**Hand-over note: 200 W AC servo motor**

I visited a company that sells servo drives under its own label to builders of packaging machines and small robots. It wants a matching motor made under contract: an AC servo motor with a 23-bit absolute encoder, 60,000 a year. Its customers must be able to swap it for the 60 mm motors they run now.

**Performance**
- 200 W: 0.64 N m at 3000 rpm, continuously, bolted to a 250 × 250 × 6 mm aluminium plate in 40 °C air.
- 1.92 N m peak; top speed 5000 rpm.
- The drive is 220 V class (310 V link) and gives 1.5 A continuous and 4.8 A peak. It also handles overload protection.
- No holding brake.

**Machine side (fixed)**
- 60 mm square flange, pilot 50 h7, four M5 screws on a 70 mm circle, driven from behind the flange.
- Shaft end 14 h6 × 30 mm, 5 × 5 key, M5 centre thread.
- Rigid gearboxes are common, so the shaft must run concentric with the pilot within 0.04 mm.
- Belt pull of 245 N, 15 mm from the mounting face, together with 98 N pushing inward. Bearings must last 10,000 h at 3000 rpm under both.

**Room and mass**
- At most 85 mm behind the mounting face and 80 mm high over the connectors.
- At most 1.1 kg.

**Environment**
- IP67 with cables fitted, shaft exit included. Gearbox oil may reach the front.

**Position feedback**
- 5 V supply and RS-485 pair from the drive.
- Turns must still be counted with the machine off, from a 3.6 V cell in the cable, drawing under 20 µA.

**Service**
- Damaged cables are the usual complaint. Both must be exchangeable on the machine without opening the motor.

## Design

**What the shaft and the drive ask**

- Power: 0.64 N m × 314 rad/s = 201 W.
- The bearing centres lie 8.5 and 53.5 mm behind the mounting face. The 245 N belt pull acts 23.5 mm ahead of the front one, so the rear bearing carries 245 × 23.5 / 45 = 128 N and the front one 373 N.
- The 98 N inward push adds to the bearing preload of about 55 N, so 153 N acts rearward on the rear bearing.
- A 310 V link gives at most 310 / √2 = 219 V between leads.

**Decisions**

1. **One casting carries pilot, front bearing and stator.** The alternative is an extruded tube between two end caps. It puts a spigot joint between pilot and stator and adds a joint to seal. In one A380 die casting, both bores lie in a 0.02 mm zone about the pilot's axis. Only the rear shield is separate, centred by a 53.98 mm spigot in the 54 mm stator bore. The bearing boss reaches back inside the front coil ends, which saves length.

2. **A 54 mm stator.** Channels in the body's corners leave room for the M5 heads and their key. At the rear end they come within 29.3 mm of the axis, so 2.3 mm of wall is left over the stator bore. A 56 mm stator would leave 1.3 mm. The ring is 0.09 mm larger than the bore, and the heated housing shrinks onto it. Warming by 80 K gives back about 54 × 10×10⁻⁶ × 80 = 0.04 mm and the widest bore takes 0.015 mm, so about 0.03 mm of grip is left.

3. **Ten poles, twelve teeth.** Eight poles also suit twelve teeth, but their winding factor is 0.866 against 0.933. I estimate 0.65 N m at 1.5 A after 0.045 N m of drag. Eight poles would give 0.695 × 0.866 / 0.933 − 0.045 = 0.60 N m, which is too little.

4. **Separate teeth, wound singly.** Each coil has 72 turns of 0.37 mm wire. That is 7.7 mm² of copper in 12.5 mm² of coil section, or 62 %. The tooth tips stand only 0.6 mm apart at the bore, so no winding needle could enter a closed ring. Twelve packs of 52 sheets are wound in the open, then slid together by round dovetails. Heat-conducting epoxy fills the space between coils and housing.

5. **Two magnet rows, 3° apart.** Ten poles and twelve teeth cog 60 times a turn, once every 6°. Half a period between the rows cancels the main part. Both rotor packs are the same: two index holes lie 1.5° off the ribs, so a pack turned over on the same press pins lands 3° away. The gap to the magnets is 0.5 mm, of which the aramid band takes 0.15.

6. **The rear bearing locates the shaft.** Located in front, the code disc would be about 55 mm from the fixed point and move 55 × 10×10⁻⁶ × 75 K = 0.04 mm with heat. From the rear bearing it is 10 mm away. The 6000 bearing is held by a circlip on the shaft and a screwed retainer in the shield. The front 6002 slides in its seat under a wave washer. At 32 mm it passes the 35.5 mm stator bore, so the rotor goes in with both bearings fitted.

7. **An optical encoder.** A magnetic sensor on the shaft's end would be simpler, but falls well short of 23 bits. A lamp shines through a glass disc onto a detector 0.5 mm behind it. The disc has 0.2 mm of room round its hub and is centred to 0.003 mm while turning, then bonded. That leaves 0.003 / 13.3 rad, or 47 arcsec, which is measured and stored. Two magnetic latches, not in the model yet, are to count turns on the battery.

8. **Connectors on the body.** Moulded-in cables would fail the service demand. Each plug comes off with two screws. Inside, the power socket's tongue plugs into a three-blade header on the potted connection board, so nothing is soldered through the wall. The earth contact stands 1 mm higher than the phases and makes first. The encoder harness has a loop of slack, so that the cover can stand aside while it is plugged in. No wire inside moves while the motor runs.

9. **Gaskets and O-ring get a fixed squeeze, the shaft a lip.**
   - Shield: a 1 mm O-ring in 0.8 mm of room.
   - Cover: a 1.5 mm gasket in a 1.2 mm rebate.
   - Sockets and plugs: 1.2 mm gaskets squeezed to 0.95 mm.
   - Shaft: an FKM lip seal, sprung lip outward, so that water and oil press it on. Its track is 14.8 mm, so the 15 mm bearing passes without scoring it.

**How the pieces are made, at 60,000 a year**

- Housing and shield: die-cast A380 with draft and 0.4 mm of stock, then turned, drilled and tapped.
- Laminations: 0.5 mm M400-50A, stamped and stacked in progressive dies. Half-sheared pegs join the sheets; the end sheet is pierced instead, so that packs separate.
- Encoder cover and tooth insulators: moulded PBT-GF30. Encoder frame: moulded PPS-GF40.
- Shaft: C45, turned, milled, hardened under the seal and ground. Key: C45, sawn and milled.
- Encoder hub: turned from stainless steel 430, which expands much as glass does.
- Bearing retainer: stamped spring steel. Cover gasket: die-cut NBR.
- Both boards: FR4.
- Bought: bearings, seals, magnets, wire, film, resin, connectors, code disc, chips and fasteners.

**Order of assembly**

1. Fit insulators, liners and pins to each tooth, wind it, and slide the twelve together. Solder on the connection board.
2. Heat the housing, drop in the stator, add the insulating sleeve and pot. Fit the power socket and earth screw.
3. Press both packs on the shaft, bond the magnets, band and balance. Fit front bearing, shield, rear bearing, circlip and retainer.
4. Lay in the wave washer, lower the rotor and screw down the shield. Fit lip seal and key.
5. Fit encoder frame and hub, centre the disc, add the turn magnet, align the board and screw it tight.
6. Connect the harness, close the cover and fit both plugs.

For service, cables come off outside and the encoder is reached under four cover screws. The potted stator is replaced together with the housing.

**The brief, line by line**

- 0.64 and 1.92 N m at 1.5 and 4.8 A: to be tested. I estimate 0.65 and 1.96 N m with magnets at 100 °C, a margin of only 2 %.
- 5000 rpm: met. At about 29 V per 1000 rpm the windings give 145 V, or 164 V with the drop at 1.5 A, against 219 V available. What is left won't drive the full 4.8 A, so peak torque falls off there.
- Continuous duty at 40 °C: to be tested. Hot copper loses 3 × 1.5² × 4.9 Ω = 33 W and drag 0.045 × 314 = 14 W. I expect coils near 120 °C.
- Flange, pilot, shaft end and screw access: met. They measure 60 mm, 49.975 to 50 mm with four 5.5 mm holes on 70 mm, 13.995 × 30 mm (mid h6) with 5 × 5 key and M5, and 10.5 mm channels for 8.5 mm heads.
- Concentricity of 0.04 mm: missed at the limits. The front seat's zone takes 0.02 mm and the floating bearing's play up to 32.018 − 31.989 = 0.029 mm, together 0.049 mm, and the spigot's play at the rear tilts the shaft further. The zone and both plays must shrink, then be tested.
- 10,000 h under load: met for rolling fatigue; the grease's life near 95 °C is to be tested. The front bearing gives (5600 / 373)³ million turns, or 18,800 h. The rear one, at an equivalent load near 320 N, gives about 17,000 h.
- Length: met, 74.5 of 85 mm. Height: met, 71.7 of 80 mm over the gland nut. Mass: met, under 1 kg of 1.1 kg: laminations about 0.26, shaft 0.11, castings 0.2, coils, magnets, bearings and resin 0.18, the rest 0.1.
- IP67 and gearbox oil: to be tested, above all the lip on its slightly small track. At 14.8 mm it lies under 15 h11 (14.89 mm), so the seal's maker must approve it or size the lip to it.
- 5 V supply and RS-485 pair: wired to four contacts of the encoder plug. The board's supply and RS-485 chips are still to be drawn, and the buyer must name the drive's protocol.
- 23 bits, and turn counting under 20 µA: to be tested. I expect about 12 µA.
- Cable exchange without opening the motor: met. The cell leaves with the encoder cable, so the turn count must be set again afterwards.
- 60,000 a year: the processes suit it; not costed.

Trade-offs I accept: the winding has no temperature sensor, so the drive must estimate its heat. Still open: the encoder's header is rated 105 °C where I expect about 95 °C, so the heat test must measure it and may call for a higher rating. The housing gets as hot and needs a warning label, which the model lacks. Without a brake, an unpowered axis holds nothing. The brief wants none in the motor, so its instructions must warn that any axis that can sink under its own weight must get a separate brake or a counterweight in the machine before the motor is used on it, which costs the builder room and money.

design.py (build123d, millimetres) builds the pieces and their assembly, and ends with product, the parts list, where each made piece names the folder of its shop programs. Its other words: bodies: what moves as one, the first standing still; joins: how the copies of a body hold; joints: a tree, each at 0 in the pose drawn; flexible: thin and springy; cables: drawn only; order: each copy with the way it comes from, and how far; show: about six seconds of the product at work; stands: false if it is held, hung or bolted down; mounted: what a wall, door or bench holds; in_place: wound, tied or threaded where it sits; yearly: how many are made in a year; spec: the ratings, loads, sizes and flows of such a product; drives: what moves each axis; tools: tool points with their payload; tolerances: datums, sizes and fits that matter, by piece. Part 1 of 3:

FILE: design.py
"""AC servo motor: 200 W, 220 V, 3000 rpm, 60 mm flange, 23-bit absolute encoder, IP67.

Motor frame: z runs along the shaft toward its end from the mounting face, y is up, and x points to the far side.
"""
import functools
from math import copysign, cos, radians, sin, tan

from build123d import *


# Mounting face of the 60 mm servo frame: pilot 50 h7, four M5 on a 70 circle
FRAME = 60
FLANGE_T, FLANGE_R, FLANGE_EDGE, EAR_EDGE = 6.6, 5, 1, 0.5
PILOT_D, PILOT_H, PILOT_CHAMFER = 49.99, 3, 0.3
BOLT_CIRCLE, BOLT_HOLE = 70, 5.5
RECESS_RADII, RECESS_ARC, RECESS_DEPTH = (19, 22.5), 76, 2.5
FACE_HOLE_CIRCLE, FACE_HOLE_D, FACE_HOLE_DEPTH = 35.5, 2, 3

# Body
HOUSING_L, SHIELD_T, BODY_L = 55, 3, 74.5  # from the mounting face: to the shield, the shield's rim, to the back of the cover
LOBE, LOBE_R, CHANNEL_R = 19.5, 3.4, 5.25  # at the flange; the channels leave room for M5 heads and their key
FLAT_HALF, FLAT_STEP, ROOT_R = 16.3, 0.25, 0.8
BODY_DRAFT, FLANGE_DRAFT, CORE_DRAFT, BOSS_DRAFT = 0.5, 1.5, 0.7, 3
STOCK = 0.4  # machining stock on the die castings
LEAD_IN = 0.4
RELIEF = 0.2  # undercut before a shoulder
REAR_HALF, REAR_LOBE, REAR_LOBE_R, REAR_CHANNEL_R = 29.5, 19.05, 3, 5.7  # section of shield and cover

# Inside of the housing
STATOR_D, STATOR_SHOULDER_R = 54, 26.3
FLOOR_Z, FLOOR_R, BOSS_R, BOSS_Z, BOSS_TAPER = -2.5, 1.5, 17.4, -12.5, 7  # the coil ends nest round the boss
RIBS, RIB_T, RIB_Z = 8, 2, -7.5
SEAL_D, SEAL_T, SEAL_Z, THROAT_D = 28, 4, -1.5, 25
WASHER_Z, WASHER_H, WASHER_T, WASHER_DIAMETERS = -3, 1, 0.4, (26.5, 31.6)
FRONT_BEARING, REAR_BEARING = (15, 32, 9, 20.4, 9), (10, 26, 8, 15.1, 7)  # bore, outside, width, inner ring, balls
BALL_D, RING_LAND, SEAL_SETBACK = 4.76, 1.8, 0.35
FLOAT_PLAY = 0.01  # the front bearing slides in its seat
SEAT_POSITION = 0.02  # the zone about the pilot's axis in which bearing seat and stator seat lie
SHIELD_SCREW_AT, SHIELD_TAP_DEPTH, SHIELD_DRILL_DEPTH = (15.2, 25.5), 6, 7.5
COVER_SCREW_AT, RELIEF_D, RELIEF_DEPTH = (-16, 26.4), 2.5, 2
DOWEL_AT, DOWEL_D, DOWEL_L, DOWEL_PROUD, DOWEL_PLAY = (-10.8, -27), 2, 6, 1.6, 0.2  # an m6 pin in an H7 hole; it only clocks the shield

# Power socket on top of the housing
SEAT_Y, SEAT_HALF, SEAT_FRONT = 29.3, 15, -29.5  # a milled face for its gasket
POWER_Z, POWER_SCREW_X = -45.5, 12
SOCKET_SCREW_Z, POWER_TAP_DEPTH, POWER_DRILL_DEPTH = 5, 3.5, 4  # blind, so that no hole passes the gasket
WINDOW_W, WINDOW_L, WINDOW_Z, WINDOW_R = 16, 6, -48, 2.2
EARTH_X, EARTH_Z, EARTH_ROOM_D = 9.7, -38.9, 6.2  # M3, 3.2 deep where the wall is 4 thick, inside the gasket
LUG_D, LUG_T, LUG_REACH, LUG_TURN, BARREL_D, BARREL_L = 5.5, 0.8, 5.5, 30, 2.4, 3.5

# Rear shield, from its joint face
SPIGOT_D, SPIGOT_L, SPIGOT_CHAMFER, SPIGOT_INSIDE_R = 53.98, 4.5, 0.3, 24.6  # a plain land of 2.1 centres it before the O-ring enters
O_RING_BORE, O_RING_CORD, GROOVE_D, GROOVE_W, GROOVE_Z = 52, 1, 52.4, 1.35, 1.4
HUB_R, LIP_T, LIP_D = 15, 1.2, 22.5
WEB_Z, LUG_W, LUG_H = 1, 5.6, 2.5
ENCODER_D, ENCODER_RECESS, ENCODER_PLAY = 44, 0.5, 0.2
CLAMP = 0.08  # the rear bearing, 8 +0/-0.04 wide, stands so much proud of its seat; the retainer springs by as much
RETAINER_T, RETAINER_R, RETAINER_SCREW_R, RETAINER_EAR_R, RETAINER_ANGLE = 1.2, 15, 16.6, 3.2, 60
ENCODER_SCREW_R, PEG_R, PEG_D, PEG_ANGLE, PEG_HOLE_DEPTH = 19, 19.5, 1.5, 30, 1.2

# Encoder cover, from its rim
GASKET_T, GASKET_GAP, GASKET_LAND, GASKET_PLAY, GASKET_BORE = 1.5, 1.2, 1.8, 0.3, 45  # squeezed 20 % in a rebate
COVER_TAPER, COVER_WALL, COVER_SIDE, COVER_EDGE, COVER_CORNER = 3, 2, 2.6, 0.8, 1.8
COVER_PEG_R, COVER_PEG_D, COVER_PEG_L, COVER_RIB_W = 25, 1.8, 1.8, 2.6  # four pegs carry the gasket and place the cover
GASKET_HOLE_D, COVER_PEG_HOLE_D, COVER_PEG_HOLE_DEPTH = 1.6, 2.2, 2
POCKET_FLOOR, POCKET_R, POCKET_WALL = 8, 3.2, 1.8
HEAD_ROOM_D, HEAD_ROOM_DEPTH = 5, 14.5
SIGNAL_X, SIGNAL_Z, SIGNAL_SCREWS = -4.4, -65.4, [(-5.3, -3.9), (5.3, 3)]
SIGNAL_WINDOW, SIGNAL_WINDOW_R = (4.6, 7.4), 1.6  # passes the harness plug with its wires
SIGNAL_BOSS_W, SIGNAL_BOSS_END, SIGNAL_BOSS_Y = 6, 3.2, 23  # they and the window leave 1.5 of plastic round each insert
PILOT_HOLE_D, PILOT_HOLE_DEPTH = 1.25, 4.8  # for the socket's screws, which are fitted once
INSERT_D, INSERT_L, INSERT_HOLE_DEPTH = 3, 3, 3.7  # heat-set inserts M2 for the plug's screws

# Shaft end 14 x 30 to IEC 60072-1, with a DIN 6885 key 5 x 5 and an M5 centre thread
SHAFT_D, SHAFT_L, SHAFT_CHAMFER = 13.995, 30, 0.7
KEY_W, KEY_L, KEY_BACK, KEYWAY_DEPTH, KEY_GRIP, JACK_FROM_END = 5, 20, 0.3, 3, 0.02, 9
KEY_CHAMFER, END_TAP_DEPTH, END_DRILL_DEPTH = 0.25, 14, 16  # 12 of full thread at least, then the lead of the tap
# The rest of the shaft
BEARING_GRIP = 0.01
SEAL_TRACK_D = 14.8  # 0.2 under the bearing's seat, so that the bearing passes without scoring it
COLLAR_D, CORE_SEAT_D, NECK_D, HUB_SEAT_D = 18, 16, 13, 7.99
CIRCLIP_GROOVE_D, CIRCLIP_GROOVE_W, CIRCLIP_T = 9.6, 1.1, 1
HUB_Z, TAIL_Z, TAIL_TAP_DEPTH, TAIL_DRILL_DEPTH = -60, -64, 6, 8

# Stator: twelve wound teeth
TEETH, SHEET_T, SHEETS = 12, 0.5, 52
LAMINATION_STEEL = "electrical steel M400-50A"
STACK_FRONT, BORE_D = -14.5, 35.5
SHRINK = 0.09  # the housing, 54 JS7, is shrunk over the ring of teeth: at least 0.035 is left at 100 C, and at most 105 MPa arise cold
TOOTH_W, TIP_W, SLOT_IN, SLOT_OUT, SLOT_R = 4.4, 8.6, 18.9, 23.7, 0.3
DOVETAIL_R, DOVETAIL_AT, DOVETAIL_REACH, DOVETAIL_PLAY = 0.55, 25.75, 0.35, 0.02  # round dovetails lock the twelve packs into a ring
STACK_HOLE_D, STACK_HOLE_Y = 1.5, 25.1
INTERLOCK_D, INTERLOCK_H, INTERLOCK_GRIP = 1.2, 0.25, 0.02  # half-sheared pegs, by which the die stacks the sheets into packs
STATOR_INTERLOCKS = [(0, 19.8), (0, 22.6)]
LINER_T, LINER_OVER, LINER_LAP = 0.2, 1.3, (20, 20.5)  # the film wraps each coil side, and stands 1.3 past the iron
SLEEVE_T = 0.2
INSULATOR_H, INSULATOR_FLOOR, INSULATOR_R, INSULATOR_INNER_WALL = 5.1, 1.6, 26, 0.9
INSULATOR_WIDTHS, PIN_SHELF, PIN_SHELF_W, STACK_PEG_L = (9.2, 11.4), 3.8, 2.4, 1.3
PIN_D, PIN_L, PIN_X, PIN_Y, PIN_DEPTH = 0.8, 5.5, 2.4, 24.75, 2.6
KNURL_D, KNURL_L, KNURL_TEETH = 0.92, 1.6, 10
WIRE_D, TURNS, COIL_TIERS, COIL_CORNER = 0.37, 72, (2.45, 2.85, 3.25), 0.4
RING_BOARD_DIAMETERS, RING_BOARD_T, RING_HOLE_D, SOLDER_D = (36.5, 52.4), 1, 1.2, 1.6
FILL_HOLES, FILL_HOLE_D, FILL_HOLE_R = 6, 4, 22.5  # the resin goes in through the board, and the air comes out
POTTING_Z = -49  # 1.8 of resin over the pins, whose tips are 3.3 from the shield

# The power socket's tongue plugs into a header on the connection board
PHASE_X = (-4, 0, 4)  # U, V, W
TONGUE_W, TONGUE_T, TONGUE_Y, TONGUE_Z, TONGUE_PLAY = 11.4, 2, 19.2, -49.2, 0.3  # the play takes up the length of the stack
LEAD_HEADER_Y, LEAD_HEADER_WALL = (18.3, 22.7), 0.6
BLADE_T, BLADE_Y, FORK_W, FORK_T = 0.4, (18.9, 21.1), 1.6, 0.6

# Rotor: ten poles in two rows
POLES, ROW_SKEW, CORE_D, CORE_GRIP = 10, 3, 29, 0.04
CORE_RIB_W, CORE_RIB_H = 0.8, 0.7
INDEX_R, INDEX_D = 11.3, 2.5  # circle of the interlocks, and of two holes for the pins of the press
MAGNET_T, MAGNET_EDGE, MAGNET_ARC, BAND_T = 2.75, 1, 32.4, 0.15

# Encoder
ENCODER_H, ENCODER_WALL, ENCODER_BOSS_D = 8.5, 2, 4.6
ARM_Z, ARM_T, CUP_H, TRACK_R = 1.5, 0.9, 3.2, 13.3
LAMP_D, LAMP_H, LAMP_PITCH, LAMP_LEAD_R, LAMP_LEAD_D = 4.6, 3.1, 2.54, 18, 0.45
HUB_BORE, HUB_D, HUB_L, HUB_WEB, HUB_FLANGE_D, HUB_FLANGE_T, DISC_SEAT = 8, 12, 5.6, 1.4, 17, 1, 3.6
DISC_D, DISC_BORE, DISC_T, GLUE_GAP = 32, 12.4, 1, 0.04  # the bore leaves 0.2 a side for centring the disc
TURN_MAGNET, TURN_MAGNET_SEAT = (10, 18, 0.8), 4.7  # seat, outside, width
BOARD_T, BOARD_BORE, BOARD_HOLE_D, LAMP_HOLE_D = 1.2, 8, 2.7, 0.7  # the screw holes leave 0.35 each way for aligning the detector
BOARD_GRIP_R, BOARD_GRIP_D, BOARD_GRIP_ANGLE = 19.5, 1.7, 30  # two holes for the aligning tool
HEADER_AT, HEADER_SIZE = (-3, 11.5), (9, 5.35, 3.2)
LOOP_AT, LOOP_Z = (-9, 2.5), -71.2  # the harness's slack, which lets the cover stand aside while it is plugged in

# Plugs
POWER_HALF, POWER_REAR, POWER_SHOULDER, POWER_NOSE = 14.8, -8.5, 7.2, (1, 14.3)
POWER_FAR_SHOULDER = 12  # over the earth screw
POWER_BASE_T, POWER_H, POWER_LEDGE, POWER_CREASE = 2.1, 12.2, 6.9, 9.6
POWER_YAW, GLAND_AT, GLAND_D, GLAND_L, GLAND_RIBS, GLAND_AF = 25, (-4.5, 7.2, 11.8), 10.4, 8.2, 18, 9.2
GLAND_FINGERS = 10
POWER_PINS = [*((x, TONGUE_Z - POWER_Z) for x in PHASE_X), (-5.5, 4.5)]  # U, V, W, earth
POWER_ROOM, POWER_ROOM_H, POWER_BLOCK_H, CONTACT_D, CONTACT_TOP = (17.2, 13), 3.5, 5, 1.5, 9
SIGNAL_W, SIGNAL_REAR, SIGNAL_FRONT, SIGNAL_H, SIGNAL_LEDGE = 15, -6.2, 8.4, 7.3, 3.9
SIGNAL_YAW, OUTLET_AT, OUTLET_W = 33, (-6.8, 4.2, 6.9), 6.4
SIGNAL_HEAD_D, SIGNAL_HEAD_SUNK = 3.5, 0.7
SIGNAL_PINS = [((k - 3) * 0.5, 1 - 2 * (k % 2)) for k in range(7)]
SOCKET_GASKET_T, SOCKET_GASKET_GAP, SOCKET_GASKET_PLAY, POWER_GASKET_W = 1.2, 0.95, 0.1, 1.4  # squeezed 21 % when a socket sits on its seat
POWER_PLUG_GASKET_W, SIGNAL_PLUG_GASKET_INSET = 1.2, 0.3  # a gasket of the same sheet in each plug, squeezed as much when the plug is screwed home
SIGNAL_FLANGE_T, SIGNAL_EAR_W, SIGNAL_EAR_R, SIGNAL_EAR_TURN, SIGNAL_BLOCK_H = 0.8, 3.2, 5.4, 12, 3
LOCK_WASHER, EARTH_WASHER = (2.1, 4.4, 0.5), (3.1, 5.6, 1)
POWER_CABLE_D, SIGNAL_CABLE_D = 5, 4.4

# Places that follow from the sizes
PARTING_Z = EAR_EDGE - FLANGE_T
STACK_L = SHEETS * SHEET_T
STACK_REAR, STACK_MID = STACK_FRONT - STACK_L, STACK_FRONT - STACK_L / 2
FRONT_BEARING_Z = WASHER_Z - WASHER_H - FRONT_BEARING[2]
SHIELD_REAR = -HOUSING_L - SHIELD_T
ENCODER_Z = SHIELD_REAR + ENCODER_RECESS
REAR_BEARING_Z = ENCODER_Z - CLAMP / 2
REAR_SHOULDER_Z = REAR_BEARING_Z + REAR_BEARING[2]
COVER_Z = SHIELD_REAR
COVER_L = BODY_L + COVER_Z
BOARD_Z = ENCODER_Z - ENCODER_H
RING_BOARD_Z = STACK_REAR - INSULATOR_H - RING_BOARD_T
KEY_Z = SHAFT_L - KEY_BACK - KEY_L + KEY_W / 2
KEYWAY_Y = SHAFT_D / 2 - KEYWAY_DEPTH
TOOTH_ANGLES = [(k + 0.5) * 360 / TEETH for k in range(TEETH)]
CLEARANCE = {2: 2.4, 2.5: 2.9, 3: 3.4}
PITCH = {2: 0.4, 2.5: 0.45, 3: 0.5, 5: 0.8}
FOOT, HEAD = (Align.CENTER, Align.CENTER, Align.MIN), (Align.CENTER, Align.CENTER, Align.MAX)


def slope(degrees):
    return tan(radians(degrees))


def turned(point, degrees):
    """A point in the plane, turned about the origin."""
    c, s = cos(radians(degrees)), sin(radians(degrees))
    return point[0] * c - point[1] * s, point[0] * s + point[1] * c


def around(point, count, start=0):
    """Evenly spaced places round the axis."""
    return [turned(point, start + k * 360 / count) for k in range(count)]


def level(y):
    """A plane that faces up at height y; its x is the motor's x, and its y points to the rear."""
    return Plane((0, y, 0), x_dir=(1, 0, 0), z_dir=(0, 1, 0))


def half_section(points, rounds=()):
    """A profile of (radius, z) to revolve about z; rounds: (corner, radius)."""
    with BuildSketch(Plane.XZ) as section:
        Polygon(*points, align=None)
        for corner, radius in rounds:
            fillet(section.vertices().sort_by_distance((*corner, 0))[0], radius)
    return section.sketch


def undercut(r, z, way, depth):
    """The end of a seat of radius r that runs along way (1 or -1) to a shoulder at z; depth is negative on a shaft."""
    return [(r, z - 1.4 * way), (r + depth, z - 0.7 * way), (r + depth, z)]


def drafted(sketch, amount, angle):
    """Each face of a sketch extruded, with walls that lean in by the draft angle."""
    solids = []
    for face in sketch.faces():
        with BuildPart() as part:
            extrude(face, amount)
            draft([f for f in part.faces() if abs(f.normal_at().dot(face.normal_at())) < 0.5], Plane(face), angle if amount > 0 else -angle)
        solids += part.solids()
    return solids


def blind_hole(d, depth, tap=None, tap_depth=0, point=140):
    """A drilled hole from z = 0 downward, with its point and its thread."""
    points = [(0, 0), (tap / 2, 0), (tap / 2, -tap_depth), (d / 2, -tap_depth)] if tap else [(0, 0), (d / 2, 0)]
    with BuildPart() as hole:
        revolve(half_section([*points, (d / 2, -depth), (0, -depth - d / 2 / slope(point / 2))]), Axis.Z)
    return hole.part


def tapped_hole(tap, tap_depth, drill_depth):
    return blind_hole(tap - PITCH[tap], drill_depth, tap, tap_depth)


def body_section(half, lobe, lobe_r, channel_r):
    """The square of the body, with a channel in each corner."""
    with BuildSketch() as section:
        Rectangle(2 * half, 2 * lobe)
        Rectangle(2 * lobe, 2 * half)
        corners = section.vertices().group_by(lambda v: round(max(abs(v.X), abs(v.Y)), 3))
        fillet(corners[-1], lobe_r)
        fillet([section.vertices().sort_by_distance(v)[0] for v in corners[0]], channel_r)
    return section.sketch


def rear_section():
    return body_section(REAR_HALF, REAR_LOBE, REAR_LOBE_R, REAR_CHANNEL_R)


BOLT_HOLES = around((BOLT_CIRCLE / 2, 0), 4, 45)
FACE_HOLES = around((FACE_HOLE_CIRCLE / 2, 0), 4, 45)
SHIELD_SCREWS, COVER_SCREWS = around(SHIELD_SCREW_AT, 4), around(COVER_SCREW_AT, 4)
RETAINER_SCREWS, ENCODER_SCREWS = around((RETAINER_SCREW_R, 0), 3, RETAINER_ANGLE), around((ENCODER_SCREW_R, 0), 3)
FRAME_PEG = turned((PEG_R, 0), PEG_ANGLE)
BOARD_GRIPS = around((BOARD_GRIP_R, 0), 2, BOARD_GRIP_ANGLE)
COVER_PEGS = around((COVER_PEG_R, 0), 4, 45)
ROTOR_INTERLOCKS, INDEX_HOLES = around((INDEX_R, 0), 4, 45), around((INDEX_R, 0), 2, -ROW_SKEW / 2)
RESIN_HOLES = around((FILL_HOLE_R, 0), FILL_HOLES)
LAMP_LEADS = [(side * LAMP_PITCH / 2, -LAMP_LEAD_R) for side in (-1, 1)]
COIL_PINS = [turned((side * PIN_X, PIN_Y), a) for a in TOOTH_ANGLES for side in (1, -1)]
SIGNAL_SOCKET_SCREWS = around((-SIGNAL_EAR_R, 0), 2, -SIGNAL_EAR_TURN)
POWER_SCREWS = [(side * POWER_SCREW_X, 0) for side in (-1, 1)]
POWER_SOCKET_SCREWS = [(side * POWER_SCREW_X, -side * SOCKET_SCREW_Z) for side in (-1, 1)]
SIGNAL_EAR_H = SOCKET_GASKET_GAP + SIGNAL_FLANGE_T
UPRIGHT = Rot(-90, 0, 0)  # turns a piece's z upward
REARWARD = Rot(0, 180, 0)  # turns a piece's z to the rear
SIGNAL_SEAT = Pos(SIGNAL_X, REAR_HALF + (SIGNAL_Z - COVER_Z) * slope(COVER_TAPER), SIGNAL_Z - COVER_Z) * Rot(-COVER_TAPER, 0, 0)  # on the cover


# ---------------------------------------------------------------- housing

def core_r(z):
    """The cored room for the stator, as cast."""
    return STATOR_SHOULDER_R + (STACK_FRONT - z) * slope(CORE_DRAFT)


def boss_r(z):
    return BOSS_R + (z - BOSS_Z) * slope(BOSS_TAPER)


def housing_ribs():
    """They tie the bearing boss to the wall."""
    with BuildSketch() as ribs:
        with PolarLocations((BOSS_R + STATOR_D / 2) / 2 - 0.3, RIBS, 180 / RIBS):
            Rectangle(STATOR_D / 2 - BOSS_R + 1.2, RIB_T + 0.6)
    return drafted(Plane.XY.offset(FLOOR_Z + 0.5) * ribs.sketch, RIB_Z - FLOOR_Z - 0.5, BOSS_DRAFT)


@functools.cache
def housing_casting():
    """The housing as it leaves the die, which parts at the blend on the back of the flange."""
    half, length = FRAME / 2, HOUSING_L + STOCK - FLANGE_T
    parting, back = Plane.XY.offset(PARTING_Z), Plane.XY.offset(-FLANGE_T)
    with BuildPart() as envelope:
        with BuildSketch(parting) as outline:
            RectangleRounded(FRAME, FRAME, FLANGE_R)
        extrude(outline.sketch, STOCK - PARTING_Z, taper=FLANGE_DRAFT)
        fillet(envelope.edges().group_by(Axis.Z)[-1], FLANGE_EDGE)
        add(drafted(outline.sketch, -length - EAR_EDGE, BODY_DRAFT))
    # what the blend takes off the back edge of each ear
    with BuildPart() as blends:
        with BuildPart(mode=Mode.PRIVATE) as plate:
            add(drafted(outline.sketch, -EAR_EDGE, BODY_DRAFT))
            fillet(plate.edges().group_by(Axis.Z)[0], EAR_EDGE - 0.05)
        with BuildSketch(back):
            with GridLocations(FRAME, FRAME, 2, 2):
                Rectangle(FRAME - 2 * LOBE, FRAME - 2 * LOBE)
        extrude(amount=EAR_EDGE)
        add(plate.part, mode=Mode.SUBTRACT)
    with BuildPart() as casting:
        with BuildSketch(back):
            Rectangle(FRAME + 10, FRAME + 10)
        extrude(amount=FLANGE_T + STOCK)
        add(drafted(back * body_section(half - FLAT_STEP, LOBE, LOBE_R, CHANNEL_R), -length, BODY_DRAFT))
        fillet(casting.faces().filter_by(Plane.XY).sort_by(Axis.Z)[1].inner_wires()[0].edges(), ROOT_R)
        # the four flats stand a little proud of the lobes
        with BuildSketch(mode=Mode.PRIVATE) as flats:
            with PolarLocations(0, 4):
                Polygon((FLAT_HALF + 1.8, half - 1.5), (FLAT_HALF - 0.7, half + 1), (0.7 - FLAT_HALF, half + 1), (-FLAT_HALF - 1.8, half - 1.5), align=None)
        add(drafted(back * flats.sketch, -length, BODY_DRAFT))
        add(envelope.part, mode=Mode.INTERSECT)
        add(blends.part, mode=Mode.SUBTRACT)
        # pilot, with its four recesses
        with BuildSketch(Plane.XY.offset(STOCK)):
            Circle(PILOT_D / 2 + STOCK + PILOT_H * slope(BOSS_DRAFT))
        extrude(amount=PILOT_H, taper=BOSS_DRAFT)
        with BuildSketch(mode=Mode.PRIVATE) as recesses:
            Circle(RECESS_RADII[1])
            Circle(RECESS_RADII[0], mode=Mode.SUBTRACT)
            with PolarLocations(0, 4, 45):
                Polygon((0, 0), turned((half, 0), RECESS_ARC / 2 - 45), turned((half, 0), 45 - RECESS_ARC / 2), align=None, mode=Mode.SUBTRACT)
            fillet(recesses.vertices(), 0.9)
        add(drafted(Plane.XY.offset(PILOT_H + STOCK) * recesses.sketch, -RECESS_DEPTH - STOCK, 2 * BOSS_DRAFT), mode=Mode.SUBTRACT)
        fillet([e for e in casting.edges() if abs(e.center().Z - PILOT_H + RECESS_DEPTH) < 1e-4 and e.bounding_box().size.Z < 1e-4], 0.5)
        # cored inside: stator room, bearing boss and seal seat
        rear, front = -HOUSING_L - STOCK, PILOT_H + STOCK
        seat_r, seal_r, throat_r = FRONT_BEARING[1] / 2 - STOCK, SEAL_D / 2 - STOCK, THROAT_D / 2 - STOCK
        floor = [(core_r(FLOOR_Z), FLOOR_Z), (boss_r(FLOOR_Z), FLOOR_Z)]
        revolve(half_section([
            (0, rear), (core_r(rear), rear), *floor, (boss_r(BOSS_Z - STOCK), BOSS_Z - STOCK), (seat_r + 0.1, BOSS_Z - STOCK), (seat_r - 0.4, WASHER_Z - STOCK),
            (throat_r, WASHER_Z - STOCK), (throat_r - 0.15, SEAL_Z + STOCK), (seal_r - 0.3, SEAL_Z + STOCK), (seal_r + 0.1, front), (0, front),
        ], [(corner, FLOOR_R) for corner in floor]), Axis.Z, mode=Mode.SUBTRACT)
        add(housing_ribs())
    return casting.part


def housing_rear_bore():
    """Stator seat, from the rear face inward: (radius, z)."""
    r = STATOR_D / 2
    return [(r + 0.3, -HOUSING_L), (r, -HOUSING_L + 0.6), *undercut(r, STACK_FRONT, 1, RELIEF), (STATOR_SHOULDER_R - 0.3, STACK_FRONT)]


def housing_bearing_bore():
    """The end of the boss, on which the potting mandrel seals, then bearing seat and throat."""
    r = (FRONT_BEARING[1] + FLOAT_PLAY) / 2
    return [(BOSS_R + 0.5, BOSS_Z), (r + LEAD_IN, BOSS_Z), (r, BOSS_Z + LEAD_IN), (r, WASHER_Z), (THROAT_D / 2, WASHER_Z), (THROAT_D / 2, SEAL_Z)]


def housing_seal_bore():
    r = SEAL_D / 2
    return [(r + 0.6, PILOT_H), (r, PILOT_H - 0.6), (r, SEAL_Z), (THROAT_D / 2 - 1, SEAL_Z)]


def housing_pilot():
    r = PILOT_D / 2
    return [(r - PILOT_CHAMFER, PILOT_H), (r, PILOT_H - PILOT_CHAMFER), (r, 0)]


def make_housing():
    with BuildPart() as housing:
        add(housing_casting())
        # turned faces and bores
        revolve(half_section([(0, -HOUSING_L - 1), (FRAME, -HOUSING_L - 1), (FRAME, -HOUSING_L), *housing_rear_bore(), (0, STACK_FRONT)]), Axis.Z, mode=Mode.SUBTRACT)
        revolve(half_section([(0, BOSS_Z - 1), (BOSS_R + 0.5, BOSS_Z - 1), *housing_bearing_bore(), (0, SEAL_Z)]), Axis.Z, mode=Mode.SUBTRACT)
        revolve(half_section([(0, SEAL_Z), *housing_seal_bore()[::-1], *housing_pilot(), (FRAME, 0), (FRAME, PILOT_H + 1), (0, PILOT_H + 1)]), Axis.Z, mode=Mode.SUBTRACT)
        # holes in the flange and the pilot
        with Locations(*BOLT_HOLES):
            CounterSinkHole(BOLT_HOLE / 2, BOLT_HOLE / 2 + LEAD_IN, FLANGE_T + 1, 90)
        with Locations(*[(x, y, PILOT_H) for x, y in FACE_HOLES]):
            add(blind_hole(FACE_HOLE_D, FACE_HOLE_DEPTH), mode=Mode.SUBTRACT)
        # holes in the rear face
        with Locations(*[Pos(x, y, -HOUSING_L) * REARWARD for x, y in SHIELD_SCREWS]):
            add(tapped_hole(2.5, SHIELD_TAP_DEPTH, SHIELD_DRILL_DEPTH), mode=Mode.SUBTRACT)
        with Locations(*[Pos(x, y, -HOUSING_L) * REARWARD for x, y in COVER_SCREWS]):
            add(blind_hole(RELIEF_D, RELIEF_DEPTH), mode=Mode.SUBTRACT)
        with Locations(Pos(*DOWEL_AT, -HOUSING_L) * REARWARD):
            add(blind_hole(DOWEL_D - 0.2, DOWEL_L - DOWEL_PROUD + 0.8, DOWEL_D, DOWEL_L - DOWEL_PROUD), mode=Mode.SUBTRACT)
        # seat, window and threads for the power socket
        with BuildSketch(level(SEAT_Y)):
            with Locations((0, -SEAT_FRONT)):
                RectangleRounded(2 * SEAT_HALF, HOUSING_L, 6, align=(Align.CENTER, Align.MIN))
        extrude(amount=1, mode=Mode.SUBTRACT)
        with BuildSketch(level(SEAT_Y)):
            with Locations((0, -WINDOW_Z)):
                RectangleRounded(WINDOW_W, WINDOW_L, WINDOW_R)
        extrude(amount=-6, mode=Mode.SUBTRACT)
        with Locations(*[Pos(x, SEAT_Y, POWER_Z + z) * UPRIGHT for x, z in POWER_SCREWS + POWER_SOCKET_SCREWS]):
            add(tapped_hole(2, POWER_TAP_DEPTH, POWER_DRILL_DEPTH), mode=Mode.SUBTRACT)
        with Locations(Pos(EARTH_X, SEAT_Y, EARTH_Z) * UPRIGHT):
            Cylinder(3 / 2, 6, align=HEAD, mode=Mode.SUBTRACT)
    return housing.part


# ---------------------------------------------------------------- rear shield and cover

SHIELD_SEAT_Z = REAR_SHOULDER_Z + HOUSING_L - CLAMP / 2  # the rear bearing's shoulder, from the joint face
SHIELD_HUB_Z = REAR_SHOULDER_Z + HOUSING_L + LIP_T


@functools.cache
def shield_casting():
    """The shield as it leaves the die, which parts at its front face."""
    seat_r, lip_r, spigot_r, rear = REAR_BEARING[1] / 2 - STOCK, LIP_D / 2 - STOCK, SPIGOT_D / 2 + STOCK, -SHIELD_T - STOCK
    floor = [(SPIGOT_INSIDE_R - 0.2, WEB_Z), (HUB_R + 0.3, WEB_Z)]
    with BuildPart() as casting:
        add(drafted(Plane.XY.offset(STOCK) * rear_section(), rear - STOCK, FLANGE_DRAFT))
        Cylinder(spigot_r - 1, 4 * SHIELD_T, mode=Mode.SUBTRACT)
        # spigot, web and bearing hub
        revolve(half_section([
            (seat_r + 0.1, rear), (spigot_r + 0.2, rear), (spigot_r + 0.2, STOCK), (spigot_r, SPIGOT_L + STOCK), (SPIGOT_INSIDE_R, SPIGOT_L + STOCK), *floor,
            (HUB_R, SHIELD_HUB_Z), (lip_r + 0.1, SHIELD_HUB_Z), (lip_r, SHIELD_SEAT_Z - STOCK), (seat_r - 0.35, SHIELD_SEAT_Z - STOCK),
        ], [(corner, 0.8) for corner in floor]), Axis.Z)
        # lugs for the threads of retainer and encoder
        with BuildSketch(Plane.XY.offset(-0.5)):
            with PolarLocations(ENCODER_SCREW_R - 1.5, 3):
                SlotCenterToCenter(3, LUG_W)
            with PolarLocations(RETAINER_SCREW_R, 3, RETAINER_ANGLE):
                Circle(LUG_W / 2)
        extrude(amount=LUG_H + 0.5, taper=BOSS_DRAFT)
    return casting.part


def shield_spigot():
    """Spigot and joint face, from the front: (radius, z)."""
    r = SPIGOT_D / 2
    return [(r - SPIGOT_CHAMFER, SPIGOT_L), (r, SPIGOT_L - SPIGOT_CHAMFER), (r, 0)]


def shield_bore():
    """Encoder recess, bearing seat and lip, from the rear face forward."""
    r, recess_r, recess_z = REAR_BEARING[1] / 2, (ENCODER_D + ENCODER_PLAY) / 2, ENCODER_RECESS - SHIELD_T
    return [(recess_r, -SHIELD_T), (recess_r, recess_z), (r + LEAD_IN, recess_z), (r, recess_z + LEAD_IN), (r, SHIELD_SEAT_Z), (LIP_D / 2, SHIELD_SEAT_Z), (LIP_D / 2, SHIELD_HUB_Z + 0.5)]


def make_rear_shield():
    with BuildPart() as shield:
        add(shield_casting())
        # turned faces, spigot, O-ring groove and bore
        revolve(half_section([(HUB_R + 5, SPIGOT_L), *shield_spigot(), (FRAME, 0), (FRAME, SPIGOT_L + 1), (HUB_R + 5, SPIGOT_L + 1)]), Axis.Z, mode=Mode.SUBTRACT)
        with BuildSketch(Plane.XZ):
            with Locations((GROOVE_D / 2 + 1, GROOVE_Z)):
                Rectangle(2, GROOVE_W)
        revolve(axis=Axis.Z, mode=Mode.SUBTRACT)
        revolve(half_section([(0, -SHIELD_T - 1), (FRAME, -SHIELD_T - 1), (FRAME, -SHIELD_T), *shield_bore(), (0, SHIELD_HUB_Z + 0.5)]), Axis.Z, mode=Mode.SUBTRACT)
        # screw holes
        with BuildSketch(Plane.XY.offset(-SHIELD_T)):
            with Locations(*SHIELD_SCREWS):
                Circle(CLEARANCE[2.5] / 2)
            with Locations(*COVER_SCREWS, *ENCODER_SCREWS):
                Circle(2 / 2)
            with Locations(*RETAINER_SCREWS):
                Circle(2.5 / 2)
        extrude(amount=SHIELD_T + LUG_H, mode=Mode.SUBTRACT)
        with Locations(DOWEL_AT):
            add(blind_hole(DOWEL_D + DOWEL_PLAY, DOWEL_PROUD + 0.2), mode=Mode.SUBTRACT)
        with Locations(Pos(*FRAME_PEG, ENCODER_RECESS - SHIELD_T) * REARWARD):
            add(blind_hole(PEG_D + 0.1, PEG_HOLE_DEPTH), mode=Mode.SUBTRACT)
        with Locations(*[Pos(x, y, -SHIELD_T) * REARWARD for x, y in COVER_PEGS]):
            add(blind_hole(COVER_PEG_HOLE_D, COVER_PEG_HOLE_DEPTH), mode=Mode.SUBTRACT)
    return shield.part


def cover_inside(grow=0):
    """The inside of the cover's rim: an even wall that passes inboard of all eight screws."""
    with BuildSketch() as outline:
        Rectangle(2 * (REAR_HALF - COVER_SIDE), 2 * (REAR_HALF - COVER_SIDE))
        with Locations(*BOLT_HOLES):
            Circle(REAR_CHANNEL_R + COVER_SIDE, mode=Mode.SUBTRACT)
        with Locations(*SHIELD_SCREWS):
            Circle(HEAD_ROOM_D / 2 + COVER_SIDE, mode=Mode.SUBTRACT)
        with Locations(*COVER_SCREWS):
            Circle(POCKET_R + POCKET_WALL, mode=Mode.SUBTRACT)
        fillet(outline.vertices(), COVER_CORNER)
        if grow:
            offset(amount=grow)
    return outline.sketch


def gasket_outline():
    return cover_inside(GASKET_LAND - GASKET_PLAY)


def make_cover_gasket():
    with BuildPart() as gasket:
        with BuildSketch():
            add(gasket_outline())
            Circle(GASKET_BORE / 2, mode=Mode.SUBTRACT)
            with Locations(*COVER_PEGS):
                Circle(GASKET_HOLE_D / 2, mode=Mode.SUBTRACT)
        extrude(amount=GASKET_T)
    return gasket.part


@functools.cache
def cover_room():
    """The room inside the cover"""
    with BuildPart() as room:
        add(drafted(cover_inside(), COVER_WALL - COVER_L, COVER_TAPER))
        fillet(room.edges().group_by(Axis.Z)[0], 0.6)
        # ribs that take the screws of the encoder's socket and plug
        for (x, z), (_, socket_z) in zip(SIGNAL_SCREWS, SIGNAL_SOCKET_SCREWS):
            top = SIGNAL_Z - COVER_Z + max(z, socket_z) + SIGNAL_BOSS_END
            with BuildSketch(mode=Mode.PRIVATE) as rib:
                with Locations((SIGNAL_X + x, SIGNAL_BOSS_Y)):
                    RectangleRounded(SIGNAL_BOSS_W, 8, 1, align=(Align.CENTER, Align.MIN))
            add(drafted(Plane.XY.offset(top) * rib.sketch, -COVER_L - top, -1), mode=Mode.SUBTRACT)
        # ribs under the pegs
        with BuildSketch(mode=Mode.PRIVATE) as ribs:
            with PolarLocations(COVER_PEG_R + 1.5, 4, 45):
                SlotCenterToCenter(3, COVER_RIB_W)
        add(drafted(Plane.XY.offset(-GASKET_GAP) * ribs.sketch, GASKET_GAP - COVER_L, -0.6), mode=Mode.SUBTRACT)
    return room.part


@functools.cache
def cover_window():
    """The opening for the encoder socket, drawn upward."""
    with BuildPart() as window:
        with BuildSketch(mode=Mode.PRIVATE) as outline:
            with Locations((SIGNAL_X, COVER_Z - SIGNAL_Z)):
                RectangleRounded(*SIGNAL_WINDOW, SIGNAL_WINDOW_R)
        add(drafted(level(SIGNAL_BOSS_Y - 1) * outline.sketch, 25, -0.6))
    return window.part


@functools.cache
def cover_moulding():
    with BuildPart() as cover:
        add(drafted(rear_section(), -COVER_L, COVER_TAPER))
        fillet(cover.edges().group_by(Axis.Z)[0], COVER_EDGE)
        add(cover_room(), mode=Mode.SUBTRACT)
        # rebate for the gasket; the rim outside it sits on the shield
        extrude(cover_inside(GASKET_LAND), -GASKET_GAP, mode=Mode.SUBTRACT)
        with Locations(*[(x, y, -GASKET_GAP) for x, y in COVER_PEGS]):
            Cylinder(COVER_PEG_D / 2, GASKET_GAP + COVER_PEG_L, align=FOOT)
        chamfer(cover.edges().group_by(Axis.Z)[-1], LEAD_IN)
        # stepped pockets and holes for the cover screws
        with BuildSketch(mode=Mode.PRIVATE) as pockets:
            with PolarLocations(0, 4):
                with Locations((COVER_SCREW_AT[0] + POCKET_R, COVER_SCREW_AT[1] - POCKET_R)):
                    RectangleRounded(10, 10, POCKET_R, align=(Align.MAX, Align.MIN))
        add(drafted(Plane.XY.offset(-POCKET_FLOOR) * pockets.sketch, POCKET_FLOOR - COVER_L - 1, -1), mode=Mode.SUBTRACT)
        with Locations(*COVER_SCREWS):
            Cone(CLEARANCE[2] / 2 - 0.1, CLEARANCE[2] / 2, POCKET_FLOOR, align=HEAD, mode=Mode.SUBTRACT)
        # room for the heads of the shield screws
        with Locations(*SHIELD_SCREWS):
            Cone(HEAD_ROOM_D / 2 - HEAD_ROOM_DEPTH * slope(COVER_TAPER), HEAD_ROOM_D / 2, HEAD_ROOM_DEPTH, align=HEAD, mode=Mode.SUBTRACT)
        add(cover_window(), mode=Mode.SUBTRACT)
    return cover.part


def make_encoder_cover():
    with BuildPart() as cover:
        add(cover_moulding())
        with Locations(*[SIGNAL_SEAT * Pos(x, 0, z) * UPRIGHT for x, z in SIGNAL_SOCKET_SCREWS]):
            add(blind_hole(PILOT_HOLE_D, PILOT_HOLE_DEPTH, point=118), mode=Mode.SUBTRACT)
        with Locations(*[SIGNAL_SEAT * Pos(x, 0, z) * UPRIGHT for x, z in SIGNAL_SCREWS]):
            add(blind_hole(INSERT_D, INSERT_HOLE_DEPTH, point=118), mode=Mode.SUBTRACT)
    return cover.part


# ---------------------------------------------------------------- shaft and rotor

def shaft_front(stock=0):
    """The shaft from its end to the collar, (radius, z); stock is left on what is ground."""
    end_r, track_r, seat_r = SHAFT_D / 2 + stock, SEAL_TRACK_D / 2 + stock, (FRONT_BEARING[0] + BEARING_GRIP) / 2 + stock
    return [(SHAFT_D / 2 - SHAFT_CHAMFER, SHAFT_L), (end_r, SHAFT_L - SHAFT_CHAMFER - stock), (end_r, PILOT_H + 1), (track_r, PILOT_H), (track_r, WASHER_Z), (seat_r, WASHER_Z - 0.6),
            *undercut(seat_r, FRONT_BEARING_Z, -1, -RELIEF - stock), (COLLAR_D / 2 - LEAD_IN, FRONT_BEARING_Z), (COLLAR_D / 2, FRONT_BEARING_Z - LEAD_IN)]


def shaft_rear(stock=0):
    """The shaft from its tail to the collar."""
    hub_r, seat_r, neck_r, core_r = HUB_SEAT_D / 2 + stock, (REAR_BEARING[0] + BEARING_GRIP) / 2 + stock, NECK_D / 2, CORE_SEAT_D / 2
    return [(hub_r - LEAD_IN - stock, TAIL_Z), (hub_r, TAIL_Z + LEAD_IN + stock), *undercut(hub_r, HUB_Z, 1, -RELIEF - stock), (seat_r - 0.3 - stock, HUB_Z), (seat_r, HUB_Z + 0.3 + stock),
            *undercut(seat_r, REAR_SHOULDER_Z, 1, -RELIEF - stock), (neck_r - 0.3, REAR_SHOULDER_Z), (neck_r, REAR_SHOULDER_Z + 0.3), (neck_r, STACK_REAR - 1.5), (core_r - LEAD_IN, STACK_REAR - 1.5),
            (core_r, STACK_REAR - 0.5), *undercut(core_r, STACK_FRONT, 1, -RELIEF), (COLLAR_D / 2, STACK_FRONT)]


def make_shaft():
    with BuildPart() as shaft:
        revolve(half_section([(0, SHAFT_L), *shaft_front(), *shaft_rear()[::-1], (0, TAIL_Z)]), Axis.Z)
        with BuildSketch(Plane.XZ):
            with Locations((CIRCLIP_GROOVE_D / 2, REAR_BEARING_Z)):
                Rectangle(1, CIRCLIP_GROOVE_W, align=(Align.MIN, Align.MAX))
        revolve(axis=Axis.Z, mode=Mode.SUBTRACT)
        with BuildSketch(level(KEYWAY_Y)):
            SlotCenterPoint((0, -SHAFT_L), (0, -KEY_Z), KEY_W - KEY_GRIP)
        extrude(amount=KEY_W, mode=Mode.SUBTRACT)
        for place, tap, depths in ((Pos(0, 0, SHAFT_L), 5, (END_TAP_DEPTH, END_DRILL_DEPTH)), (Pos(0, 0, TAIL_Z) * REARWARD, 3, (TAIL_TAP_DEPTH, TAIL_DRILL_DEPTH))):
            with Locations(place):
                add(tapped_hole(tap, *depths), mode=Mode.SUBTRACT)
                Cone(tap / 2, tap / 2 + 0.5, 0.5, align=HEAD, mode=Mode.SUBTRACT)
    return shaft.part


def make_key():
    """Form C: its origin is under the centre of the round end."""
    with BuildPart() as key:
        with BuildSketch():
            Circle(KEY_W / 2)
            Rectangle(KEY_W, KEY_L - KEY_W / 2, align=(Align.CENTER, Align.MAX))
        extrude(amount=KEY_W)
        chamfer(key.edges().group_by(Axis.Z)[-1] + key.edges().group_by(Axis.Z)[0], KEY_CHAMFER)
        with Locations((0, KEY_Z + JACK_FROM_END - SHAFT_L, KEY_W)):
            Hole(3 / 2)
    return key.part


def rotor_outline():
    """A disc with ten ribs, which place the magnets."""
    with BuildSketch() as outline:
        Circle(CORE_D / 2)
        with PolarLocations(CORE_D / 2, POLES, 90 + 180 / POLES):
            RectangleRounded(2 * CORE_RIB_H, CORE_RIB_W, 0.25)
    return outline.sketch


def interlocked(sketch, places, pierced):
    """A sheet with a peg above and a pit below at each place; the sheet that ends a pack is pierced there instead."""
    with BuildPart() as sheet:
        extrude(sketch, SHEET_T)
        with Locations(*places):
            Cylinder((INTERLOCK_D - INTERLOCK_GRIP) / 2, SHEET_T if pierced else INTERLOCK_H, align=FOOT, mode=Mode.SUBTRACT)
        if not pierced:
            with Locations(*[(x, y, SHEET_T) for x, y in places]):
                Cylinder(INTERLOCK_D / 2, INTERLOCK_H, align=FOOT)
    return sheet.part


def rotor_sheet():
    """The index holes lie half the skew off the ribs: on the same two pins, a pack that is turned over stands the whole skew from the other."""
    with BuildSketch() as sheet:
        add(rotor_outline())
        Circle((CORE_SEAT_D - CORE_GRIP) / 2, mode=Mode.SUBTRACT)
        with Locations(*INDEX_HOLES):
            Circle(INDEX_D / 2, mode=Mode.SUBTRACT)
    return sheet.sketch


def make_rotor_lamination():
    return interlocked(rotor_sheet(), ROTOR_INTERLOCKS, pierced=False)


def make_rotor_end_lamination():
    return interlocked(rotor_sheet(), ROTOR_INTERLOCKS, pierced=True)


def make_magnet():
    """Thin at its edges, for a sinusoidal field."""
    r = CORE_D / 2 + GLUE_GAP / 2
    with BuildPart() as magnet:
        with BuildSketch():
            with BuildLine():
                seat = ThreePointArc(turned((0, r), MAGNET_ARC / 2), (0, r), turned((0, r), -MAGNET_ARC / 2))
                crown = ThreePointArc(turned((0, r + MAGNET_EDGE), MAGNET_ARC / 2), (0, CORE_D / 2 + MAGNET_T), turned((0, r + MAGNET_EDGE), -MAGNET_ARC / 2))
                Line(seat @ 0, crown @ 0)
                Line(seat @ 1, crown @ 1)
            make_face()
        extrude(amount=STACK_L / 2)
    return magnet.part


def ring(bore, outside, width):
    with BuildPart() as part:
        with BuildSketch():
            Circle(outside / 2)
            Circle(bore / 2, mode=Mode.SUBTRACT)
        extrude(amount=width)
    return part.part


def make_magnet_band():
    return ring(CORE_D + 2 * MAGNET_T, CORE_D + 2 * (MAGNET_T + BAND_T), STACK_L)


def make_balance_putty():
    with BuildPart() as putty:
        with BuildSketch():
            SlotArc(CenterArc((0, 0), (COLLAR_D + CORE_D) / 4, 70, 40), 3)
        extrude(amount=0.9)
        fillet(putty.edges().group_by(Axis.Z)[-1], 0.7)
    return putty.part


# ---------------------------------------------------------------- stator

def stator_outline():
    """One tooth with its piece of yoke: a dovetail on one side, its groove on the other."""
    half_pitch = 180 / TEETH
    with BuildSketch() as outline:
        Circle((STATOR_D + SHRINK) / 2)
        Circle(BORE_D / 2, mode=Mode.SUBTRACT)
        Polygon((0, 0), turned((0, FRAME), -half_pitch), turned((0, FRAME), half_pitch), align=None, mode=Mode.INTERSECT)
        with BuildSketch(mode=Mode.SUBTRACT) as slots:
            Polygon((TOOTH_W / 2, SLOT_OUT), (TOOTH_W / 2, SLOT_IN), (TIP_W / 2, SLOT_IN), (TIP_W / 2, 0), (FRAME, 0), (FRAME, SLOT_OUT), align=None)
            fillet(slots.vertices().filter_by_position(Axis.X, 0, TIP_W / 2), SLOT_R)
            mirror(about=Plane.YZ)
        with Locations(turned((-DOVETAIL_REACH, DOVETAIL_AT), half_pitch)):
            Circle(DOVETAIL_R)
        with Locations(turned((-DOVETAIL_REACH, DOVETAIL_AT), -half_pitch)):
            Circle(DOVETAIL_R + DOVETAIL_PLAY, mode=Mode.SUBTRACT)
    return outline.sketch


def stator_sheet():
    with BuildSketch() as sheet:
        add(stator_outline())
        with Locations((0, STACK_HOLE_Y)):
            Circle(STACK_HOLE_D / 2, mode=Mode.SUBTRACT)
    return sheet.sketch


def make_stator_lamination():
    return interlocked(stator_sheet(), STATOR_INTERLOCKS, pierced=False)


def make_stator_end_lamination():
    return interlocked(stator_sheet(), STATOR_INTERLOCKS, pierced=True)


def make_slot_liner():
    """A film channel on the flank of a tooth. After winding, its two flaps are folded over the coil and lap, which parts the phases too."""
    flank, lap, t = TOOTH_W / 2, LINER_LAP, LINER_T
    tucked = flank + t + COIL_TIERS[0]
    flap = lambda y, inset: (y * slope(180 / TEETH) - 0.02 - inset, y)
    with BuildPart() as liner:
        with BuildSketch() as section:
            Polygon((flank, SLOT_OUT), (flank, SLOT_IN), (tucked + t, SLOT_IN), (tucked + t, lap[1]), (tucked, lap[1]), (tucked, SLOT_IN + t), (flank + t, SLOT_IN + t),
                    (flank + t, SLOT_OUT - t), flap(SLOT_OUT - t, t), flap(lap[0], t), flap(lap[0], 0), flap(SLOT_OUT, 0), align=None)
            fillet(section.vertices().group_by(Axis.X)[1], t)
            fillet(section.vertices().group_by(Axis.X)[0], 2 * t)
        extrude(amount=STACK_L / 2 + LINER_OVER, both=True)
    return liner.part

def make_tooth_insulator():
    """Stands on the end of a stack: a floor for the coil between two walls, with a peg below and seats for two pins."""
    with BuildPart() as insulator:
        for z, draft in ((0, 0), (INSULATOR_H, INSULATOR_H * slope(0.6))):
            with BuildSketch(Plane.XY.offset(z)) as outer_wall:
                with Locations((0, SLOT_OUT + draft)):
                    Rectangle(INSULATOR_WIDTHS[1] - 2 * draft, 3, align=(Align.CENTER, Align.MIN))
                Circle(INSULATOR_R - draft, mode=Mode.INTERSECT)
                fillet(outer_wall.vertices(), 0.3)
        loft(ruled=True)
        with BuildSketch():
            with Locations((0, SLOT_IN)):
                RectangleRounded(INSULATOR_WIDTHS[0], INSULATOR_INNER_WALL, 0.3, align=(Align.CENTER, Align.MAX))
        extrude(amount=INSULATOR_H, taper=0.6)
        with BuildSketch(Plane.XZ.offset(-SLOT_OUT - 0.3)) as floor:
            Rectangle(TOOTH_W, INSULATOR_FLOOR, align=(Align.CENTER, Align.MIN))
            fillet(floor.vertices().group_by(Axis.Y)[-1], COIL_CORNER - 0.1)
        extrude(amount=SLOT_OUT - SLOT_IN + 0.6)
        with Locations((PIN_X, PIN_Y, PIN_SHELF), (-PIN_X, PIN_Y, PIN_SHELF)):
            Box(PIN_SHELF_W, 4, INSULATOR_H, align=FOOT, mode=Mode.SUBTRACT)
            Cylinder(PIN_D / 2, PIN_DEPTH, align=HEAD, mode=Mode.SUBTRACT)
        with Locations((0, STACK_HOLE_Y)):
            Cylinder((STACK_HOLE_D - 0.1) / 2, STACK_PEG_L, align=HEAD)
        chamfer(insulator.edges().group_by(Axis.Z)[0], 0.2)
    return insulator.part


def make_terminal_pin():
    """Its straight knurl cuts into the insulator, whose moulded hole is too coarse for a smooth press fit."""
    with BuildPart() as pin:
        Cylinder(PIN_D / 2, PIN_L, align=FOOT)
        chamfer(pin.edges().filter_by(GeomType.CIRCLE), 0.15)
        with BuildSketch(Plane.XY.offset(PIN_DEPTH / 2)):
            Polygon(*[turned((PIN_D / 2 - 0.02 if k % 2 else KNURL_D / 2, 0), k * 180 / KNURL_TEETH) for k in range(2 * KNURL_TEETH)], align=None)
        extrude(amount=KNURL_L / 2, both=True)
    return pin.part


COIL_W, COIL_L = TOOTH_W + 2 * LINER_T, STACK_L + 2 * INSULATOR_FLOOR
COIL_IN, COIL_OUT = SLOT_IN + LINER_T, SLOT_OUT - LINER_T


def coil_outside(inner, outer):
    """Tiers of turns, deeper toward the yoke as the slot widens."""
    steps = [inner, *[COIL_IN + k * (COIL_OUT - COIL_IN) / len(COIL_TIERS) for k in range(1, len(COIL_TIERS))], outer]
    with BuildPart() as tiers:
        for start, end, build in zip(steps, steps[1:], COIL_TIERS):
            with BuildSketch(level(start)):
                RectangleRounded(COIL_W + 2 * build, COIL_L + 2 * build, build + COIL_CORNER)
            extrude(amount=end - start)
    return tiers.part


def make_coil():
    """Wound on its tooth; both ends are wrapped round the pins at the rear."""
    wrap = -STACK_L / 2 - PIN_SHELF - 0.1
    with BuildPart() as coil:
        add(coil_outside(COIL_IN, COIL_OUT))
        fillet([e for f in coil.faces().filter_by(Plane.XZ) for e in f.outer_wire().edges()], 0.3)
        with BuildSketch(level(COIL_IN)):
            RectangleRounded(COIL_W, COIL_L, COIL_CORNER)
        extrude(amount=COIL_OUT - COIL_IN, mode=Mode.SUBTRACT)
        with Locations((PIN_X, PIN_Y, wrap), (-PIN_X, PIN_Y, wrap)):
            Cylinder(PIN_D / 2 + 0.45, 3 * WIRE_D, align=HEAD)
            with Locations((0, -1.2, -WIRE_D)):
                Cylinder(WIRE_D / 2, 1.6, rotation=(90, 0, 0))
            Cylinder(PIN_D / 2 + 0.02, 3 * WIRE_D, align=HEAD, mode=Mode.SUBTRACT)
    return coil.part


LEAD_HEADER_W = TONGUE_W + 2 * (TONGUE_PLAY + LEAD_HEADER_WALL)
LEAD_HEADER_H = RING_BOARD_Z - TONGUE_Z + TONGUE_T / 2 + TONGUE_PLAY + LEAD_HEADER_WALL


def tongue_way():
    """The room that the power socket's tongue takes, with its play: from the floor of the header out through the window."""
    with BuildPart() as way:
        with BuildSketch(level(LEAD_HEADER_Y[0] + LEAD_HEADER_WALL)):
            with Locations((0, -TONGUE_Z)):
                Rectangle(TONGUE_W + 2 * TONGUE_PLAY, TONGUE_T + 2 * TONGUE_PLAY)
        extrude(amount=SEAT_Y - LEAD_HEADER_Y[0])
    return way.part


def lead_header_block():
    with BuildPart() as block:
        with Locations((0, sum(LEAD_HEADER_Y) / 2, RING_BOARD_Z)):
            Box(LEAD_HEADER_W, LEAD_HEADER_Y[1] - LEAD_HEADER_Y[0], LEAD_HEADER_H, align=HEAD)
    return block.part


def make_header_blade():
    """Stands edgewise on its pad, so that the socket's fork can meet it anywhere along the axis."""
    with BuildPart() as blade:
        with Locations((0, sum(BLADE_Y) / 2, RING_BOARD_Z)):
            Box(BLADE_T, BLADE_Y[1] - BLADE_Y[0], LEAD_HEADER_H - LEAD_HEADER_WALL, align=HEAD)
        chamfer(blade.edges().filter_by(Axis.Z).group_by(Axis.Y)[-1], 0.1)
    return blade.part


def make_lead_header():
    """Surface-mounted on the rear of the connection board, closed against the resin but for its mouth, which faces the window."""
    with BuildPart() as header:
        add(lead_header_block())
        add(tongue_way(), mode=Mode.SUBTRACT)
        chamfer(header.faces().sort_by(Axis.Y)[-1].inner_wires()[0].edges(), 0.3)
        with Locations(*[(x, 0) for x in PHASE_X]):
            add(make_header_blade(), mode=Mode.SUBTRACT)
    return header.part


def make_insulating_sleeve():
    """Film between the housing and the coil pins, notched for the socket's tongue; it also dams the resin at the window."""
    with BuildPart() as sleeve:
        with Locations((0, 0, POTTING_Z)):
            add(ring(STATOR_D - 2 * SLEEVE_T, STATOR_D, STACK_REAR - POTTING_Z))
        add(tongue_way(), mode=Mode.SUBTRACT)
    return sleeve.part


def connection_board_outline():
    with BuildSketch() as outline:
        Circle(RING_BOARD_DIAMETERS[1] / 2)
        Circle(RING_BOARD_DIAMETERS[0] / 2, mode=Mode.SUBTRACT)
        with Locations(*RESIN_HOLES):
            Circle(FILL_HOLE_D / 2, mode=Mode.SUBTRACT)
    return outline.sketch


def make_connection_board():
    """Its top faces the coils; the header is on its underside."""
    with BuildPart() as board:
        with BuildSketch():
            add(connection_board_outline())
            with Locations(*COIL_PINS):
                Circle(RING_HOLE_D / 2, mode=Mode.SUBTRACT)
        extrude(amount=RING_BOARD_T)
    return board.part


def wound_tooth():
    """The room that a tooth takes inside and beyond the ring of the slots: tip, coil ends, insulators and soldered pins."""
    with BuildPart() as tooth:
        with Locations((0, 0, STACK_MID)):
            add(coil_outside(SLOT_IN - 0.1, SLOT_OUT + 0.1))
        with BuildSketch(Plane.XY.offset(STACK_MID)):
            with Locations((0, SLOT_OUT)):
                Rectangle(INSULATOR_WIDTHS[1], 4, align=(Align.CENTER, Align.MIN))
            with Locations((0, SLOT_IN)):
                Rectangle(INSULATOR_WIDTHS[0], INSULATOR_INNER_WALL, align=(Align.CENTER, Align.MAX))
            Circle(INSULATOR_R + 0.1, mode=Mode.INTERSECT)
        extrude(amount=STACK_L / 2 + INSULATOR_H, both=True)
        with Locations((0, SLOT_IN, STACK_MID)):
            Box(TIP_W + 0.2, 3, STACK_L, align=(Align.CENTER, Align.MAX, Align.CENTER))
        with Locations((PIN_X, PIN_Y, STACK_REAR - PIN_SHELF + PIN_DEPTH), (-PIN_X, PIN_Y, STACK_REAR - PIN_SHELF + PIN_DEPTH)):
            Cylinder(SOLDER_D / 2, PIN_L, align=HEAD)
    return tooth.part


def make_potting():
    """Heat-conducting resin, poured under vacuum from the open rear with the flange down, until it covers board and pins.

    The mandrel has the stator's bore and draws out to the rear; it sits on the faced boss, and its nose plugs the bearing seat with an O-ring.
    A silicone plug in the window keeps the header's mouth and the tongue's way open."""
    bore, outside = BORE_D / 2, STATOR_D / 2 - SLEEVE_T
    floor = [(core_r(FLOOR_Z), FLOOR_Z), (boss_r(FLOOR_Z), FLOOR_Z)]
    with BuildPart() as potting:
        revolve(half_section([(bore, POTTING_Z), (outside, POTTING_Z), (outside, STACK_REAR), (COIL_OUT, STACK_REAR), (COIL_OUT, STACK_FRONT), (core_r(STACK_FRONT), STACK_FRONT),
                              *floor, (BOSS_R, BOSS_Z), (bore, BOSS_Z)], [(corner, FLOOR_R) for corner in floor]), Axis.Z)
        with BuildSketch(Plane.XY.offset(STACK_MID)):
            RegularPolygon(SLOT_OUT, TEETH, major_radius=False)
            RegularPolygon(SLOT_IN, TEETH, major_radius=False, mode=Mode.SUBTRACT)
        extrude(amount=STACK_L / 2 + LINER_OVER, both=True, mode=Mode.SUBTRACT)
        extrude(Plane.XY.offset(RING_BOARD_Z) * connection_board_outline(), RING_BOARD_T, mode=Mode.SUBTRACT)
        add([*housing_ribs(), lead_header_block(), tongue_way()], mode=Mode.SUBTRACT)
        with PolarLocations(0, TEETH, TOOTH_ANGLES[0]):
            add(wound_tooth(), mode=Mode.SUBTRACT)
    return potting.part


# ---------------------------------------------------------------- bearings and seals

def ball_track(bearing):
    """Radius of the ball circle, and of a ball."""
    return (bearing[0] + bearing[1]) / 4, BALL_D / 2


def make_inner_ring(bearing):
    """With the balls."""
    track, ball = ball_track(bearing)
    with BuildPart() as inner:
        add(ring(bearing[0], bearing[3], bearing[2]))
        with Locations((0, 0, bearing[2] / 2)):
            with PolarLocations(track, bearing[4]):
                Sphere(ball)
    return inner.part


def make_outer_ring(bearing):
    """With its two seals, which lie back from its faces and so clear the circlip."""
    track, ball = ball_track(bearing)
    with BuildPart() as outer:
        add(ring(bearing[3] + 0.6, bearing[1], bearing[2]))
        chamfer(outer.edges().filter_by(GeomType.CIRCLE).group_by(SortBy.RADIUS)[-1], 0.3)
        with Locations((0, 0, 0), (0, 0, bearing[2])):
            Cylinder(bearing[1] / 2 - RING_LAND, 2 * SEAL_SETBACK, mode=Mode.SUBTRACT)
        with Locations((0, 0, bearing[2] / 2)):
            Cylinder(track + ball - 0.9, bearing[2] - 2, mode=Mode.SUBTRACT)
            Torus(track, ball + 0.02, mode=Mode.SUBTRACT)
    return outer.part


def make_wave_washer():
    """Three waves, squeezed from 2 to 1 high: about 55 N of preload."""
    rise = (WASHER_H - WASHER_T) / 2
    with BuildPart() as washer:
        rims = [Edge.make_spline([Vector(*turned((d / 2, 0), a), rise * (1 + cos(radians(3 * a)))) for a in range(0, 360, 10)], periodic=True) for d in WASHER_DIAMETERS]
        add(Solid.extrude(Face.make_surface_from_curves(*rims), (0, 0, WASHER_T)))
    return washer.part
